**Background**

Owners of small lathes (250 to 380 mm swing) cut finished parts off the bar with thin parting blades. Many of them use a quick change tool post of BXA size. They need a holder that carries such a blade on this post and returns to the same tip height every time it is fitted. It is a middle-priced tool for small workshops, expected to last for years. We expect to sell 3,000 a year. The maker is a machine shop that works steel from bar.

**Goals**

- Hold parting blades 17.5 mm (11/16 in) and 15.9 mm (5/8 in) high, up to 3.2 mm thick, of parallel or T section. Blades are sold separately.
- Let the turner change or slide the blade with the holder on the post, using one metric hexagon key from the end away from the work.
- Adjust tip height by at least 20 mm, and keep the setting when the holder is lifted off and put back.

**Constraints**

- Post: 76.2 mm across and 69.85 mm high. The holder's upright dovetail groove has 60 degree flanks, is 45.5 mm wide at its floor and 10.6 mm deep. It must stay fully on the post at every height setting.
- Cutting load: 1,500 N downward at a tip standing 25 mm out, and 500 N along the blade into the holder.
- The turner pulls with 40 to 80 N on a key 100 mm long. The blade must hold at the low figure and nothing may yield at the high one.
- No clamping part may stand out of the blade side, which runs beside the chuck.
- At most 100 mm long, 45 mm out from the post and 1.0 kg.
- Chips, coolant and way oil are always present.
- The shop has three-axis mills with vises and angle fixtures. Its smallest corner-radius cutter is 3 mm across.

# The design

**What the cut and the key ask for**

The cut presses down on the tip with 1,500 N. With 25 mm of overhang, that force acts 69.5 mm ahead of the dovetail's middle and tips the body with 1,500 × 69.5 = 104 N m. The dovetail therefore runs the body's full height. The key gives 4 to 8 N m. The low end decides whether the blade slips, the high end whether the steel survives.

**Decisions**

1. **A sliding wedge presses the blade down.** The clamp must close 1.6 mm further on the lower blade than on the higher one. A slit body that springs shut can't do that: a jaw 10 thick and 60 long, bent 1.6 mm, reaches 1.5 × 210,000 × 10 × 1.6 / 60² = 1,400 MPa at its root. A plate screwed over the blade would put parts on the chuck side. A wedge in a pocket above the blade covers the range and ends 0.5 mm inside the side.

2. **The wedge angle is 11 degrees.** The blade slot rises 4 degrees toward the front, and the pocket falls 15 degrees toward the rear. The difference does the clamping. Going from one blade height to the other takes 1.6 / sin 11° = 8.4 mm of travel. At 6 degrees it would take 15 mm and a longer pocket. At 20 degrees the same pull would press about 30% less.

3. **One screw with two threads moves the wedge both ways.** A headed screw from the rear could only pull. With friction of 0.12 on both faces the wedge sticks below 13.7 degrees, so at 11 it would have to be knocked loose. My screw has a right-hand M8 x 1 thread in the wedge and a left-hand M9 x 0.5 thread in the body. The movements add up to 1.5 mm a turn, and the screw pushes the wedge out as firmly as it pulls it in.

4. **The rear thread is fine for two reasons.** Its 8.5 core hole lets the M8 end pass, so the screw goes in from the rear. An M10 x 1 thread would do that too, but would leave 1.0 mm of steel to the slot wall instead of 1.5. The fine pitch also means that the screw makes only a third of the stroke. On a 17.5 x 3.2 blade its tip stands about 1.6 mm out of the leaning front. With 1 mm pitch at both ends it would stand 3 mm further out.

5. **Ledge and wedge are both undercut.** With square faces nothing would push the blade against the slot wall. The ledge falls 10 degrees toward the wall and the wedge's lip rises 5 degrees toward it, so both bear on the blade's outer edges and press it inward. A 3 mm groove in the wall, as wide as the shop's smallest radius cutter, keeps the blade's inner foot corner free. The slot is 4.76 deep, so the ledge reaches 1.3 mm beyond the thickest blade, up to its broken edge.

6. **The front leans back 15 degrees above a 10.5 mm foot.** At the blade's top this gives the work 4 mm more room than an upright face, so the blade can stand out less. The pocket runs in square to this face.

7. **The body is 44.45 high.** The post is 69.85 high, which leaves 25.4 mm for height setting with the dovetail fully engaged. The body is 89 long and 36.5 thick.

8. **A knurled nut on a fixed stud sets the height.** The M10 x 1 stud stands 9.4 mm from the dovetail's floor. The nut is 28 across and its flat underside reaches 4 mm over the post's dovetail; a 20 mm nut would reach only 0.6 mm before its edge is chamfered. One turn is 1 mm. A lock nut, jammed with a spanner, keeps the setting. A wave washer between the nuts loads their threads as the lock nut is run down.

**Clamping force, worked through**

- Screw pull at 6 N m, with thread friction of 0.15: 6,000 / (1.5/2π + 0.15 × 1.155 × 8.0) = 3.7 kN, where 8.0 is the sum of the two mean thread radii. At 4 N m it is 2.5 kN.
- Press on the blade: pull / (tan 11° + 2 × 0.12), so 8.5 kN at 6 N m and 5.7 kN at 4 N m.
- Grip along the blade at 4 N m, on ledge and lip: 2 × 0.12 × 5.7 = 1.4 kN. Feed force drags the wedge rearward, which tightens it.
- At 8 N m with friction of only 0.12 everywhere, the pull is 5.9 kN and the press 13.7 kN. The M8 core of 36 mm² then carries 165 MPa in tension.

The press lifts the brow, the steel over the pocket. It is about 4 mm thick just behind the mouth and thickens rearward. The pocket's inner corners have a 2 mm radius because the brow bends about them.

**How each piece is made**

- **Body:** 42CrMo4, milled from flat bar, hardened to about 45 HRC, tumbled, ground and blackened. A casting would still need its dovetail, slot, pocket and threads cut. The pocket's end is round to suit the cutter, holes are tapped before hardening, and the dovetail flanks fall away at their roots to clear the wheel. The slot wall is ground last and stays bright.
- **Wedge:** 42CrMo4, milled from flat bar with its outline cut from one side, then tapped, hardened and blackened. The lip is cut in tilted jaws. The wedge is 0.5 mm lower than the pocket, which leaves room for movement in hardening.
- **Draw screw:** 42CrMo4, turned from bright rod, its socket drilled and broached, then hardened and blackened. The plain shank between the threads gives the tool its run-out.
- **Knurled nut:** free-cutting steel, turned, knurled and tapped on the bar. Its bearing face is cut in the same clamping as the thread, so the two are square.
- **Bought:** DIN 916 cup point set screw M10 x 1 x 50 as the stud, a wave washer 10.2 x 15.5 x 0.3, and an ISO 8673 M10 x 1 nut.

**Order of assembly**

1. Drive the stud onto the flat floor of its blind hole with thread locker. The hole is 9 deep and leaves 3.3 mm of steel to the pocket.
2. Grease the draw screw, feed it in from the rear and turn it anticlockwise to its stop.
3. Spin the wedge about nine turns onto the tip, until its nose is 1 mm from the front face. This times the two threads.
4. Turn the key clockwise, guide the wedge into the pocket and draw it home.
5. Fit the knurled nut, wave washer and lock nut.
6. Clamp a gauge blade, try the holder on a master post and oil it.

**Check against the brief**

- *Blades 17.5 and 15.9 high:* met for parallel blades. The clamp closes to about 14.1 mm on a 3.2 blade and 14.5 on a 1.6 one. A T blade rests on head and web and leans about 1 degree on the plain flat wall. That stays open: the client must say whether T blades may lean so, and if not, the wall needs a step for the head.
- *One key, from the rear, on the post:* met, with a 4 mm key.
- *Height range of 20 mm:* met, 23.6 mm with the lock nut fully on its thread. The body's base is then still 1.8 mm above the post's.
- *Setting kept off the post:* to be tested.
- *500 N along the blade:* met by calculation, 1.4 kN at the weakest pull on the key. To be tested with an oily blade, as there is no end stop.
- *1,500 N at the tip:* tipping is met. The lip's middle is 17 mm behind the ledge's front, so 5.7 kN resists with 97 N m against 38. Strength is to be tested.
- *80 N on the key:* to be tested. I estimate 900 MPa in the pocket's corner against a yield of about 1,300, and nearer 1,150 if friction falls to 0.10. No pipe may be put on the key.
- *Nothing out of the blade side:* to be tested. The blade's push on the wedge's slanted lip drives it outward, and play in the screw could let a flush wedge stand out by about 0.2 mm. Its outer face therefore lies 0.5 mm inside the side, which leaves 0.3 mm. The blade itself lies at least 1.5 mm inside that side.
- *Fit on the post:* met in the nominal sizes, 45.5 mm wide where the lines of the ground flanks meet the floor and 10.6 deep with 60 degree flanks, as in the brief. The tolerance for grinding the flanks has yet to be set.
- *Size:* met, 89 mm long where 100 is allowed, and 36.5 out from the post where 45 is. With no blade and the clamp fully home, the screw stands about 1.4 mm out at the rear.
- *Mass:* met, about 0.9 kg against a limit of 1.0: 99 cm³ of body at 7.85 g/cm³ is 0.78 kg, and the other pieces add 0.12.
- *Chips and coolant:* to be tested. The black finish resists rust only while oiled, and the pocket needs brushing out.
- *Years of use:* not shown. Each clamping bends the brow anew, so the fatigue life of the pocket's corner must be worked out before release, and wear of the threads tested.
- *Middle price, 3,000 a year:* not costed. Machine time, hardening and bought parts must first be priced at that number.

The slanted slot has its price too: 10 mm more overhang lifts the tip 0.7 mm, and the height must be set again.

design.py (build123d, millimetres) builds the pieces and their assembly, and ends with product, the parts list, where each made piece names the folder of its shop programs. Its other words: bodies: what moves as one, the first standing still; joins: how the copies of a body hold; joints: a tree, each at 0 in the pose drawn; after: joints that move first; holds_by: the pair that keeps a setting, or hand, or load; flexible: thin and springy; stops: copies that meet at the end of a range; loops: pins that close a linkage; order: each copy with the way it comes from, and how far; show: about six seconds of the product at work; comes_out: pulls right out; along: threaded on before the wire is fixed; bends: pressed aside as the other moves; part_of: the larger machine; yearly: how many are made in a year; spec: the ratings, loads, sizes and flows of such a product.

FILE: design.py
"""Quick change parting blade holder, BXA No. 7. x runs from the post to the blade, y from the front to the rear."""
from math import cos, radians, sin, sqrt, tan

from build123d import *


# Body
LENGTH, WIDTH, HEIGHT = 89, 36.5, 44.45
FOOT = 10.5  # upright part of the front face
LEAN = 15  # the front leans back by this, and the pocket falls by it
EDGE = 0.8  # chamfer of the outer edges
BREAK = 0.3  # of the edges of slot and pocket

# BXA dovetail
DOVETAIL_W, DOVETAIL_DEPTH, DOVETAIL_ANGLE = 45.5, 10.6, 60
DOVETAIL_LAND = 2.5  # blunt tip of each lip
DOVETAIL_EDGE = 0.5  # chamfer of its upper end
UNDERCUT, UNDERCUT_ANGLE = 0.3, 55  # the root of each flank falls away from the ground face

# Slot for 11/16 in parting blades; the clamp closes on 5/8 in too
SLOT_H, SLOT_DEPTH = 19.05, 4.76
LEDGE_Z = 9.4  # its outer edge, at the front
RAKE = 4
LEDGE_ANGLE = 10  # the ledge falls toward the wall and draws the blade's foot in
RELIEF_W, RELIEF_DEPTH = 3, 5.5  # groove in the wall, its floor from the ledge's edge; as wide as the smallest radius mill
ROOT_R = 0.5  # in the corners of slot and groove

# Wedge pocket
POCKET_W, POCKET_L, POCKET_DEPTH = 15, 42, 18
POCKET_R = 2  # the clamp bends the brow about this corner, so it is rounded wide; one radius all round the pocket
BROW = 4  # metal above the pocket's mouth

# Wedge
WEDGE_L, WEDGE_H = 19, 14.5
NOSE_AT = 12.5  # centre of the nose, from the wedge's front
LIP_W, LIP_H = 5, 14  # the part that bears on the blade, at its outer front corner
LIP_ANGLE = 5  # the lip rises toward the wall and hooks the blade's top in
ROOF_PLAY, SIDE_PLAY = 0.05, 0.2
WEDGE_SUNK = 0.5  # its outer face lies this far inside the body's side, so that play can't let it stand out
WEDGE_EDGE = POCKET_R  # chamfer that clears the pocket's corners
NOSE_SINK_D = 10  # countersink where the screw enters
WEDGE_AT = 21.3  # its front, from the pocket's mouth

# Draw screw: M8 x 1 right hand in the wedge, and DIN 13-3 M9 x 0.5 left hand in the body
PITCH = 1  # also of the stud
SCREW_D, SCREW_L, SCREW_X = 8, 82, 25.7
SCREW_AT = 4  # its tip, from the pocket's mouth
SCREW_CHAMFER = 0.75
RIGHT_HAND_L = 40
REAR_D, REAR_PITCH, REAR_L = 9, 0.5, 12  # so fine that the screw makes only a third of the wedge's stroke
KEY_AF, KEY_DEPTH = 4.05, 6  # socket for a 4 mm ISO 2936 key
PILOT_D, PILOT_DEPTH, MOUTH_D = 4.1, 7.5, 5  # chip room and lead-in of the socket
SPOTFACE_D, SPOTFACE_AT = 9.2, 84.5  # square start for drill and tap at the rear
REAR_TAP_DEPTH = 24  # the thread's end stops the screw

# Height stud, a DIN 916 set screw M10 x 1 x 50, and its nuts
STUD_D, STUD_L, STUD_X = 10, 50, 20
STUD_CHAMFER, STUD_KEY_AF = 0.65, 5
CUP_D = 6  # its point
STUD_IN, STUD_TAP_DEPTH = 9, 7.5  # the point is driven onto the hole's flat floor
KNURLED_D, KNURLED_H, KNURLED_CHAMFER = 28, 6.5, 0.6
KNURL_TEETH, KNURL_ANGLE, KNURL_DEPTH = 64, 30, 0.3  # diamond knurl
KNURLED_Z = 53.7
WASHER_OD, WASHER_ID, WASHER_T, WASHER_WAVES = 15.5, 10.2, 0.3, 3
WASHER_H = 1.8  # new, under the lock nut run down by hand; the spanner jams it flat, and it keeps about a third of its wave
WASHER_FREE = 2
NUT_AF, NUT_H = 16, 8.4  # ISO 8673
NUT_TURN = -12
DRILL_POINT = 140
COUNTERSINK = 0.4  # at the mouths of tapped holes

# Places that follow from the sizes
MIDDLE = LENGTH / 2
DOVETAIL_LIP = DOVETAIL_W / 2 - (DOVETAIL_DEPTH - DOVETAIL_LAND) / tan(radians(DOVETAIL_ANGLE))
TOP_Y = (HEIGHT - FOOT) * tan(radians(LEAN))
MOUTH_Z = HEIGHT - (BROW + POCKET_W / 2) * cos(radians(LEAN))
MOUTH_Y = (MOUTH_Z - FOOT) * tan(radians(LEAN))
POCKET = Location((SCREW_X, MOUTH_Y, MOUTH_Z), (-LEAN, 0, 0))  # at the mouth, y along the screw
SLOT = Location((WIDTH, 0, LEDGE_Z), (-RAKE, 0, 0))  # at the ledge's outer edge, y along the blade
WEDGE_ANGLE = LEAN - RAKE
WEDGE_TOP = POCKET_W / 2 - ROOF_PLAY  # the wedge's faces, from the screw's axis
WEDGE_MIDDLE = WEDGE_TOP - WEDGE_H / 2
BLADE_SIDE = WIDTH - SCREW_X  # of the body, from the screw's axis
WEDGE_OUTER = BLADE_SIDE - WEDGE_SUNK
WEDGE_INNER = BLADE_SIDE - POCKET_DEPTH + SIDE_PLAY
LIP = Location((BLADE_SIDE, 0, WEDGE_TOP - LIP_H), (WEDGE_ANGLE, LIP_ANGLE, 0))  # at the body's side, y along the blade
BORE_D = REAR_D - REAR_PITCH  # the tap drill's hole, which the screw's tip and shank pass
THREAD_END = SPOTFACE_AT - REAR_TAP_DEPTH
SHANK_L = SCREW_L - REAR_L
STUD_TOP = HEIGHT - STUD_IN + STUD_L
WASHER_Z = KNURLED_Z + KNURLED_H
NUT_Z = WASHER_Z + WASHER_H


def side_outline():
    """The body's outline in y and z."""
    with BuildSketch() as outline:
        Polygon((0, 0), (LENGTH, 0), (LENGTH, HEIGHT), (TOP_Y, HEIGHT), (0, FOOT), align=None)
        chamfer([v for v in outline.vertices() if abs(v.Y - FOOT) > EDGE], EDGE)
    return outline.sketch


def dovetail_flank():
    """One side of the dovetail from lip to floor: x, and y from its middle."""
    slope = 1 / tan(radians(DOVETAIL_ANGLE))
    root = UNDERCUT / (1 / tan(radians(UNDERCUT_ANGLE)) - slope)
    return [(0, DOVETAIL_LIP + EDGE), (EDGE, DOVETAIL_LIP), (DOVETAIL_LAND, DOVETAIL_LIP),
            (DOVETAIL_DEPTH - root, DOVETAIL_W / 2 - root * slope), (DOVETAIL_DEPTH, DOVETAIL_W / 2 + UNDERCUT)]


def make_body():
    with BuildPart() as body:
        with BuildSketch(Plane.YZ):
            add(side_outline())
        extrude(amount=WIDTH)
        chamfer(body.faces().filter_by(Axis.X).edges(), EDGE)

        # BXA dovetail
        with BuildSketch(Plane(origin=(0, MIDDLE, 0))):
            flank = dovetail_flank()
            Polygon(*[(x, -y) for x, y in flank], *reversed(flank), align=None)
        extrude(amount=HEIGHT, mode=Mode.SUBTRACT)
        top = body.faces().sort_by(Axis.Z)[-1].edges()
        chamfer(top.filter_by_position(Axis.X, DOVETAIL_LAND / 2, DOVETAIL_DEPTH), DOVETAIL_EDGE)

        # Blade slot; the undercut ledge runs on into the relief in the wall
        with BuildSketch(Plane(SLOT * Plane.XZ.location)) as slot:
            Rectangle(SLOT_DEPTH, SLOT_H, align=(Align.MAX, Align.MIN))
            fillet(slot.vertices().sort_by_distance((-SLOT_DEPTH, SLOT_H))[0], ROOT_R)
            RectangleRounded(2 * RELIEF_DEPTH, RELIEF_W, ROOT_R, rotation=LEDGE_ANGLE, align=(Align.CENTER, Align.MIN))
        extrude(amount=2 * LENGTH, both=True, mode=Mode.SUBTRACT)

        # Wedge pocket
        with BuildSketch(Plane(POCKET * Plane.YZ.offset(BLADE_SIDE).location)):
            SlotOverall(2 * POCKET_L, POCKET_W)
        extrude(amount=-POCKET_DEPTH, mode=Mode.SUBTRACT)
        back = body.faces(Select.LAST).filter_by(Axis.X).sort_by(Axis.X)[0]
        fillet(back.edges().sort_by(Axis.Y)[1:], POCKET_R)
        side = body.faces().filter_by(Axis.X).group_by(Axis.X)[-1].edges()
        chamfer(side.filter_by_position(Axis.Y, 2 * TOP_Y, LENGTH - 2 * EDGE).filter_by_position(Axis.Z, 2 * EDGE, HEIGHT - 2 * EDGE), BREAK)

        # Draw screw hole: drilled from the rear into the pocket, and tapped M9 x 0.5 left hand
        with BuildSketch(Plane(POCKET * Plane.YX.location)):
            for start, d in ((0, BORE_D), (THREAD_END, REAR_D), (SPOTFACE_AT, SPOTFACE_D)):
                with Locations((start, 0)):
                    Rectangle(LENGTH, d / 2, align=Align.MIN)
        revolve(axis=Axis.Y.located(POCKET), mode=Mode.SUBTRACT)

        # Stud hole, blind and tapped M10 x 1
        with Locations((STUD_X, MIDDLE, HEIGHT)):
            Hole((STUD_D - PITCH) / 2, STUD_IN)
            CounterSinkHole(STUD_D / 2, STUD_D / 2 + COUNTERSINK, STUD_TAP_DEPTH, counter_sink_angle=90)
    return body.part


def make_wedge():
    with BuildPart() as wedge:
        with BuildSketch(Plane.YZ.offset(WEDGE_INNER)):
            with Locations((0, WEDGE_MIDDLE)):
                SlotCenterToCenter(2 * NOSE_AT, WEDGE_H)
        extrude(amount=WEDGE_OUTER - WEDGE_INNER)
        chamfer(wedge.faces().sort_by(Axis.X)[0].edges(), WEDGE_EDGE)

        # Flat at the front, and where the screw enters the nose
        split(bisect_by=Plane.ZX)
        split(bisect_by=Plane.ZX.offset(WEDGE_L), keep=Keep.BOTTOM)

        # The lip's underside lies along the blade
        with Locations(LIP):
            Box(2 * LIP_W, 3 * WEDGE_L, WEDGE_H, align=(Align.CENTER, Align.CENTER, Align.MAX), mode=Mode.SUBTRACT)

        # Tapped M8 x 1 right hand, from the nose
        with Locations(Plane.ZX.offset(WEDGE_L)):
            CounterSinkHole(SCREW_D / 2, NOSE_SINK_D / 2, counter_sink_angle=90)
    return wedge.part


def make_draw_screw():
    with BuildPart() as screw:
        with BuildSketch(Plane.XZ) as half:
            step = (REAR_D - SCREW_D) / 2
            Polygon((0, 0), (SCREW_D / 2, 0), (SCREW_D / 2, SHANK_L), (REAR_D / 2, SHANK_L + step), (REAR_D / 2, SCREW_L), (0, SCREW_L), align=None)
            chamfer([v for v in half.vertices() if v.X > 0 and not 0 < v.Y < SCREW_L], SCREW_CHAMFER)

            # The hole that the socket is broached from
            taper = (MOUTH_D - PILOT_D) / 2 / tan(radians(30))
            point = PILOT_D / 2 / tan(radians(DRILL_POINT / 2))
            with Locations((0, SCREW_L)):
                Polygon((0, 0), (MOUTH_D / 2, 0), (PILOT_D / 2, -taper), (PILOT_D / 2, -PILOT_DEPTH), (0, -PILOT_DEPTH - point),
                        align=None, mode=Mode.SUBTRACT)
        revolve(axis=Axis.Z)
        with BuildSketch(Plane.XY.offset(SCREW_L)):
            RegularPolygon(KEY_AF / 2, 6, major_radius=False)
        extrude(amount=-KEY_DEPTH, mode=Mode.SUBTRACT)
    return screw.part


def make_knurled_nut():
    with BuildPart() as nut:
        with BuildSketch():
            Circle(KNURLED_D / 2)
            Circle(STUD_D / 2, mode=Mode.SUBTRACT)  # tapped M10 x 1
        extrude(amount=KNURLED_H)
        chamfer(nut.edges().filter_by(GeomType.CIRCLE).group_by(SortBy.RADIUS)[-1], KNURLED_CHAMFER)
        chamfer(nut.edges().filter_by(GeomType.CIRCLE).group_by(SortBy.RADIUS)[0], COUNTERSINK)

        # Diamond knurl, rolled on: 90 degree grooves of both hands
        for hand in (1, -1):
            with Locations((0, 0, KNURLED_H / 2)), PolarLocations(KNURLED_D / 2, KNURL_TEETH), Locations(Rot(hand * KNURL_ANGLE, 0, 45)):
                Box(KNURL_DEPTH * sqrt(2), KNURL_DEPTH * sqrt(2), 2 * KNURLED_H, mode=Mode.SUBTRACT)
    return nut.part


def make_height_stud():
    """Threaded M10 x 1 from its socket down to its cup point."""
    with BuildPart() as stud:
        with BuildSketch(Plane.XZ) as half:
            Rectangle(STUD_D / 2, STUD_L, align=Align.MIN)
            chamfer(half.vertices().group_by(Axis.X)[-1].sort_by(Axis.Y)[-1], STUD_CHAMFER)
            chamfer(half.vertices().group_by(Axis.Y)[0].sort_by(Axis.X)[-1], (STUD_D - CUP_D) / 2)
            Polygon((0, 0), (CUP_D / 2, 0), (0, CUP_D / 2 * tan(radians(30))), align=None, mode=Mode.SUBTRACT)
        revolve(axis=Axis.Z)
        with BuildSketch(Plane.XY.offset(STUD_L)):
            RegularPolygon(STUD_KEY_AF / 2, 6, major_radius=False)
        extrude(amount=-KEY_DEPTH, mode=Mode.SUBTRACT)
    return stud.part


def make_wave_washer():
    def rim(d):
        wave = (WASHER_H - WASHER_T) / 2
        turns = [radians(a) for a in range(0, 360, 10)]
        return Edge.make_spline([(d / 2 * cos(a), d / 2 * sin(a), wave + wave * cos(WASHER_WAVES * a)) for a in turns], periodic=True)

    with BuildPart() as washer:
        extrude(Face.make_surface_from_curves(rim(WASHER_ID), rim(WASHER_OD)), amount=WASHER_T, dir=(0, 0, 1))
    return washer.part


def make_lock_nut():
    with BuildPart() as nut:
        with BuildSketch(Plane.XZ):
            rise = NUT_H / 2 * tan(radians(60))
            Polygon((STUD_D / 2, 0), (NUT_AF / 2, 0), (NUT_AF / 2 + rise, NUT_H / 2), (NUT_AF / 2, NUT_H), (STUD_D / 2, NUT_H), align=None)
        revolve(axis=Axis.Z)
        with BuildSketch():
            RegularPolygon(NUT_AF / 2, 6, major_radius=False)
        extrude(amount=NUT_H, mode=Mode.INTERSECT)
        chamfer(nut.edges().filter_by(GeomType.CIRCLE).group_by(SortBy.RADIUS)[0], COUNTERSINK)
    return nut.part


if __name__ == "__main__":
    assembly = Compound(children=[
        Location((0, 0, 0)) * make_body(),  # Body-1
        POCKET * Location((0, WEDGE_AT, 0)) * make_wedge(),  # Wedge-1
        POCKET * Location((0, SCREW_AT, 0), (-90, 0, 0)) * make_draw_screw(),  # Draw screw-1
        Location((STUD_X, MIDDLE, HEIGHT - STUD_IN)) * make_height_stud(),  # Height stud-1
        Location((STUD_X, MIDDLE, KNURLED_Z)) * make_knurled_nut(),  # Knurled nut-1
        Location((STUD_X, MIDDLE, WASHER_Z), (0, 0, NUT_TURN)) * make_wave_washer(),  # Wave washer-1
        Location((STUD_X, MIDDLE, NUT_Z), (0, 0, NUT_TURN)) * make_lock_nut(),  # Lock nut-1
    ])


def in_pocket(along, across=0):
    """A point so far along the screw's axis from the pocket's mouth, and so far beside it."""
    return list((POCKET * Location((across, along, 0))).position)


UP = [0, 0, 1]
FORWARD = [0, -cos(radians(LEAN)), sin(radians(LEAN))]
REARWARD = [-v for v in FORWARD]
BLADE_FOOT = list((SLOT * Rot(Y=-LEDGE_ANGLE) * Pos(-SLOT_DEPTH / 2, 5)).position)  # on the front of the ledge
TURN = 360 / PITCH  # degrees for 1 mm along a thread
NOSE_ROOM = (POCKET_W - WEDGE_H) / 2
WEDGE_HOME = WEDGE_AT + NOSE_AT - (POCKET_L - POCKET_W / 2) - sqrt(NOSE_ROOM**2 - (NOSE_ROOM - ROOF_PLAY)**2)
# In a turn the wedge moves one fine pitch with the screw, and one pitch along it
SCREW_HOME = WEDGE_HOME / (REAR_PITCH + PITCH) * 360
SCREW_OPEN = (SCREW_AT + SHANK_L + (BORE_D - SCREW_D) / 2 - THREAD_END) / REAR_PITCH * 360
SLOT_CLEAR = 18 * 360  # the lip is level with the slot's roof
NUTS_DOWN, NUTS_OFF = (HEIGHT - KNURLED_Z) * TURN, (STUD_TOP - KNURLED_Z) * TURN
NUTS_JAMMED = (WASHER_T - WASHER_H) * TURN  # the washer lies flat

product = {
    "name": "Quick change parting blade holder, BXA No. 7",
    "yearly": 3000,
    "part_of": "lathe quick change tool post",
    "pieces": {
        # The slot's wall is ground bright after blackening
        "Body": {"folder": "body", "material": "alloy steel 42CrMo4", "finish": "blackened steel", "threads": [
            {"male": False, "d": REAR_D, "pitch": REAR_PITCH, "hand": "left", "from": in_pocket(THREAD_END), "to": in_pocket(SPOTFACE_AT)},
            {"male": False, "d": STUD_D, "pitch": PITCH, "from": [STUD_X, MIDDLE, HEIGHT], "to": [STUD_X, MIDDLE, HEIGHT - STUD_TAP_DEPTH]}]},
        "Wedge": {"folder": "wedge", "material": "alloy steel 42CrMo4", "finish": "blackened steel", "threads": [
            {"male": False, "d": SCREW_D, "pitch": PITCH, "from": [0, 0, 0], "to": [0, WEDGE_L, 0]}]},
        "Draw screw": {"folder": "draw_screw", "material": "alloy steel 42CrMo4", "finish": "blackened steel", "threads": [
            {"male": True, "d": SCREW_D, "pitch": PITCH, "from": [0, 0, 0], "to": [0, 0, RIGHT_HAND_L]},
            {"male": True, "d": REAR_D, "pitch": REAR_PITCH, "hand": "left", "from": [0, 0, SHANK_L], "to": [0, 0, SCREW_L]}]},
        "Knurled nut": {"folder": "knurled_nut", "material": "free-cutting steel 11SMnPb30", "finish": "blackened steel", "threads": [
            {"male": False, "d": STUD_D, "pitch": PITCH, "from": [0, 0, 0], "to": [0, 0, KNURLED_H]}]},
        "Height stud": {"bought": f"cup point set screw DIN 916 M{STUD_D}x{PITCH}x{STUD_L}, 45H", "material": "alloy steel", "finish": "blackened steel",
                        "grams": 26, "threads": [{"male": True, "d": STUD_D, "pitch": PITCH, "from": [0, 0, (STUD_D - CUP_D) / 2], "to": [0, 0, STUD_L]}]},
        "Wave washer": {"bought": f"wave spring washer {WASHER_ID} x {WASHER_OD} x {WASHER_T}, free height {WASHER_FREE}, 50 N",
                        "material": "spring steel", "finish": "blackened steel", "grams": 0.25, "flexible": True},
        "Lock nut": {"bought": f"hexagon nut ISO 8673 M{STUD_D}x{PITCH}, class 8", "material": "steel", "finish": "zinc steel",
                     "grams": 10, "threads": [{"male": False, "d": STUD_D, "pitch": PITCH, "from": [0, 0, 0], "to": [0, 0, NUT_H]}]},
    },
    "bodies": {"body": ["Body-1", "Height stud-1"], "screw": ["Draw screw-1"], "wedge": ["Wedge-1"],
               "knurled nut": ["Knurled nut-1", "Wave washer-1"], "lock nut": ["Lock nut-1"]},
    "joins": [["Height stud-1", "Body-1", "glue"]],  # driven home with thread locker
    "joints": [
        # At the open stop the wedge has just left the pocket, and is still nine turns on the screw
        {"name": "draw", "type": "screw", "on": "body", "moves": "screw", "at": in_pocket(SPOTFACE_AT), "axis": REARWARD,
         "pitch": -REAR_PITCH, "range": [SCREW_HOME, SCREW_OPEN]},
        {"name": "wedge", "type": "screw", "on": "screw", "moves": "wedge", "at": in_pocket(WEDGE_AT), "axis": FORWARD,
         "pitch": PITCH, "range": [SCREW_HOME, SCREW_OPEN]},
        # The height is set over the first 24 mm and kept by jamming the lock nut; beyond that both nuts screw off the stud
        {"name": "height", "type": "screw", "on": "body", "moves": "knurled nut", "at": [STUD_X, MIDDLE, KNURLED_Z], "axis": UP, "pitch": PITCH,
         "range": [NUTS_DOWN, NUTS_OFF], "after": {"lock": NUTS_OFF}, "holds_by": ["Wave washer-1", "Lock nut-1"], "comes_out": True},
        {"name": "lock", "type": "screw", "on": "body", "moves": "lock nut", "at": [STUD_X, MIDDLE, NUT_Z], "axis": UP, "pitch": PITCH,
         "range": [NUTS_DOWN + NUTS_JAMMED, NUTS_OFF], "after": {"height": NUTS_DOWN}, "comes_out": True},
    ],
    "bends": [["Wave washer-1", "Lock nut-1"]],
    "loops": [{"between": ["body", "wedge"], "type": "slot", "at": in_pocket(WEDGE_AT + NOSE_AT, WEDGE_INNER),
               "axis": [1, 0, 0], "along": FORWARD}],
    "stops": [{"joint": "draw", "at": SCREW_HOME, "between": ["Wedge-1", "Body-1"]},
              {"joint": "draw", "at": SCREW_OPEN, "between": ["Draw screw-1", "Body-1"]},
              {"joint": "height", "at": NUTS_DOWN, "between": ["Knurled nut-1", "Body-1"]}],
    # The screw is run to its stop, the wedge is spun on until its nose is at the pocket's mouth, and the key draws both home
    "order": [
        {"put": ["Body-1"]},
        {"put": ["Height stud-1"], "from": UP, "travel": 15},
        {"put": ["Draw screw-1"], "from": REARWARD, "travel": 90},
        {"put": ["Wedge-1"], "from": FORWARD, "travel": 45},
        {"put": ["Knurled nut-1"], "from": UP, "travel": 35},
        {"put": ["Wave washer-1"], "from": UP, "travel": 30},
        {"put": ["Lock nut-1"], "from": UP, "travel": 30},
    ],
    "show": [
        {"move": {"draw": SLOT_CLEAR}, "seconds": 2},
        {"move": {"lock": 4 * TURN}, "seconds": 0.6},
        {"move": {"height": -5 * TURN}, "seconds": 0.8},
        {"move": {"height": 0}, "seconds": 0.8},
        {"move": {"lock": 0}, "seconds": 0.6},
        {"move": {"draw": 0}, "seconds": 2},
    ],
    "spec": {"size": [LENGTH, WIDTH, STUD_TOP], "grams": 900, "mates": [["Body-1", "BXA holder"]],
             "loads": [{"joint": "draw", "newton_metres": 8}, {"on": "Body-1", "newtons": 1500, "way": [0, 0, -1], "at": BLADE_FOOT}]},
}
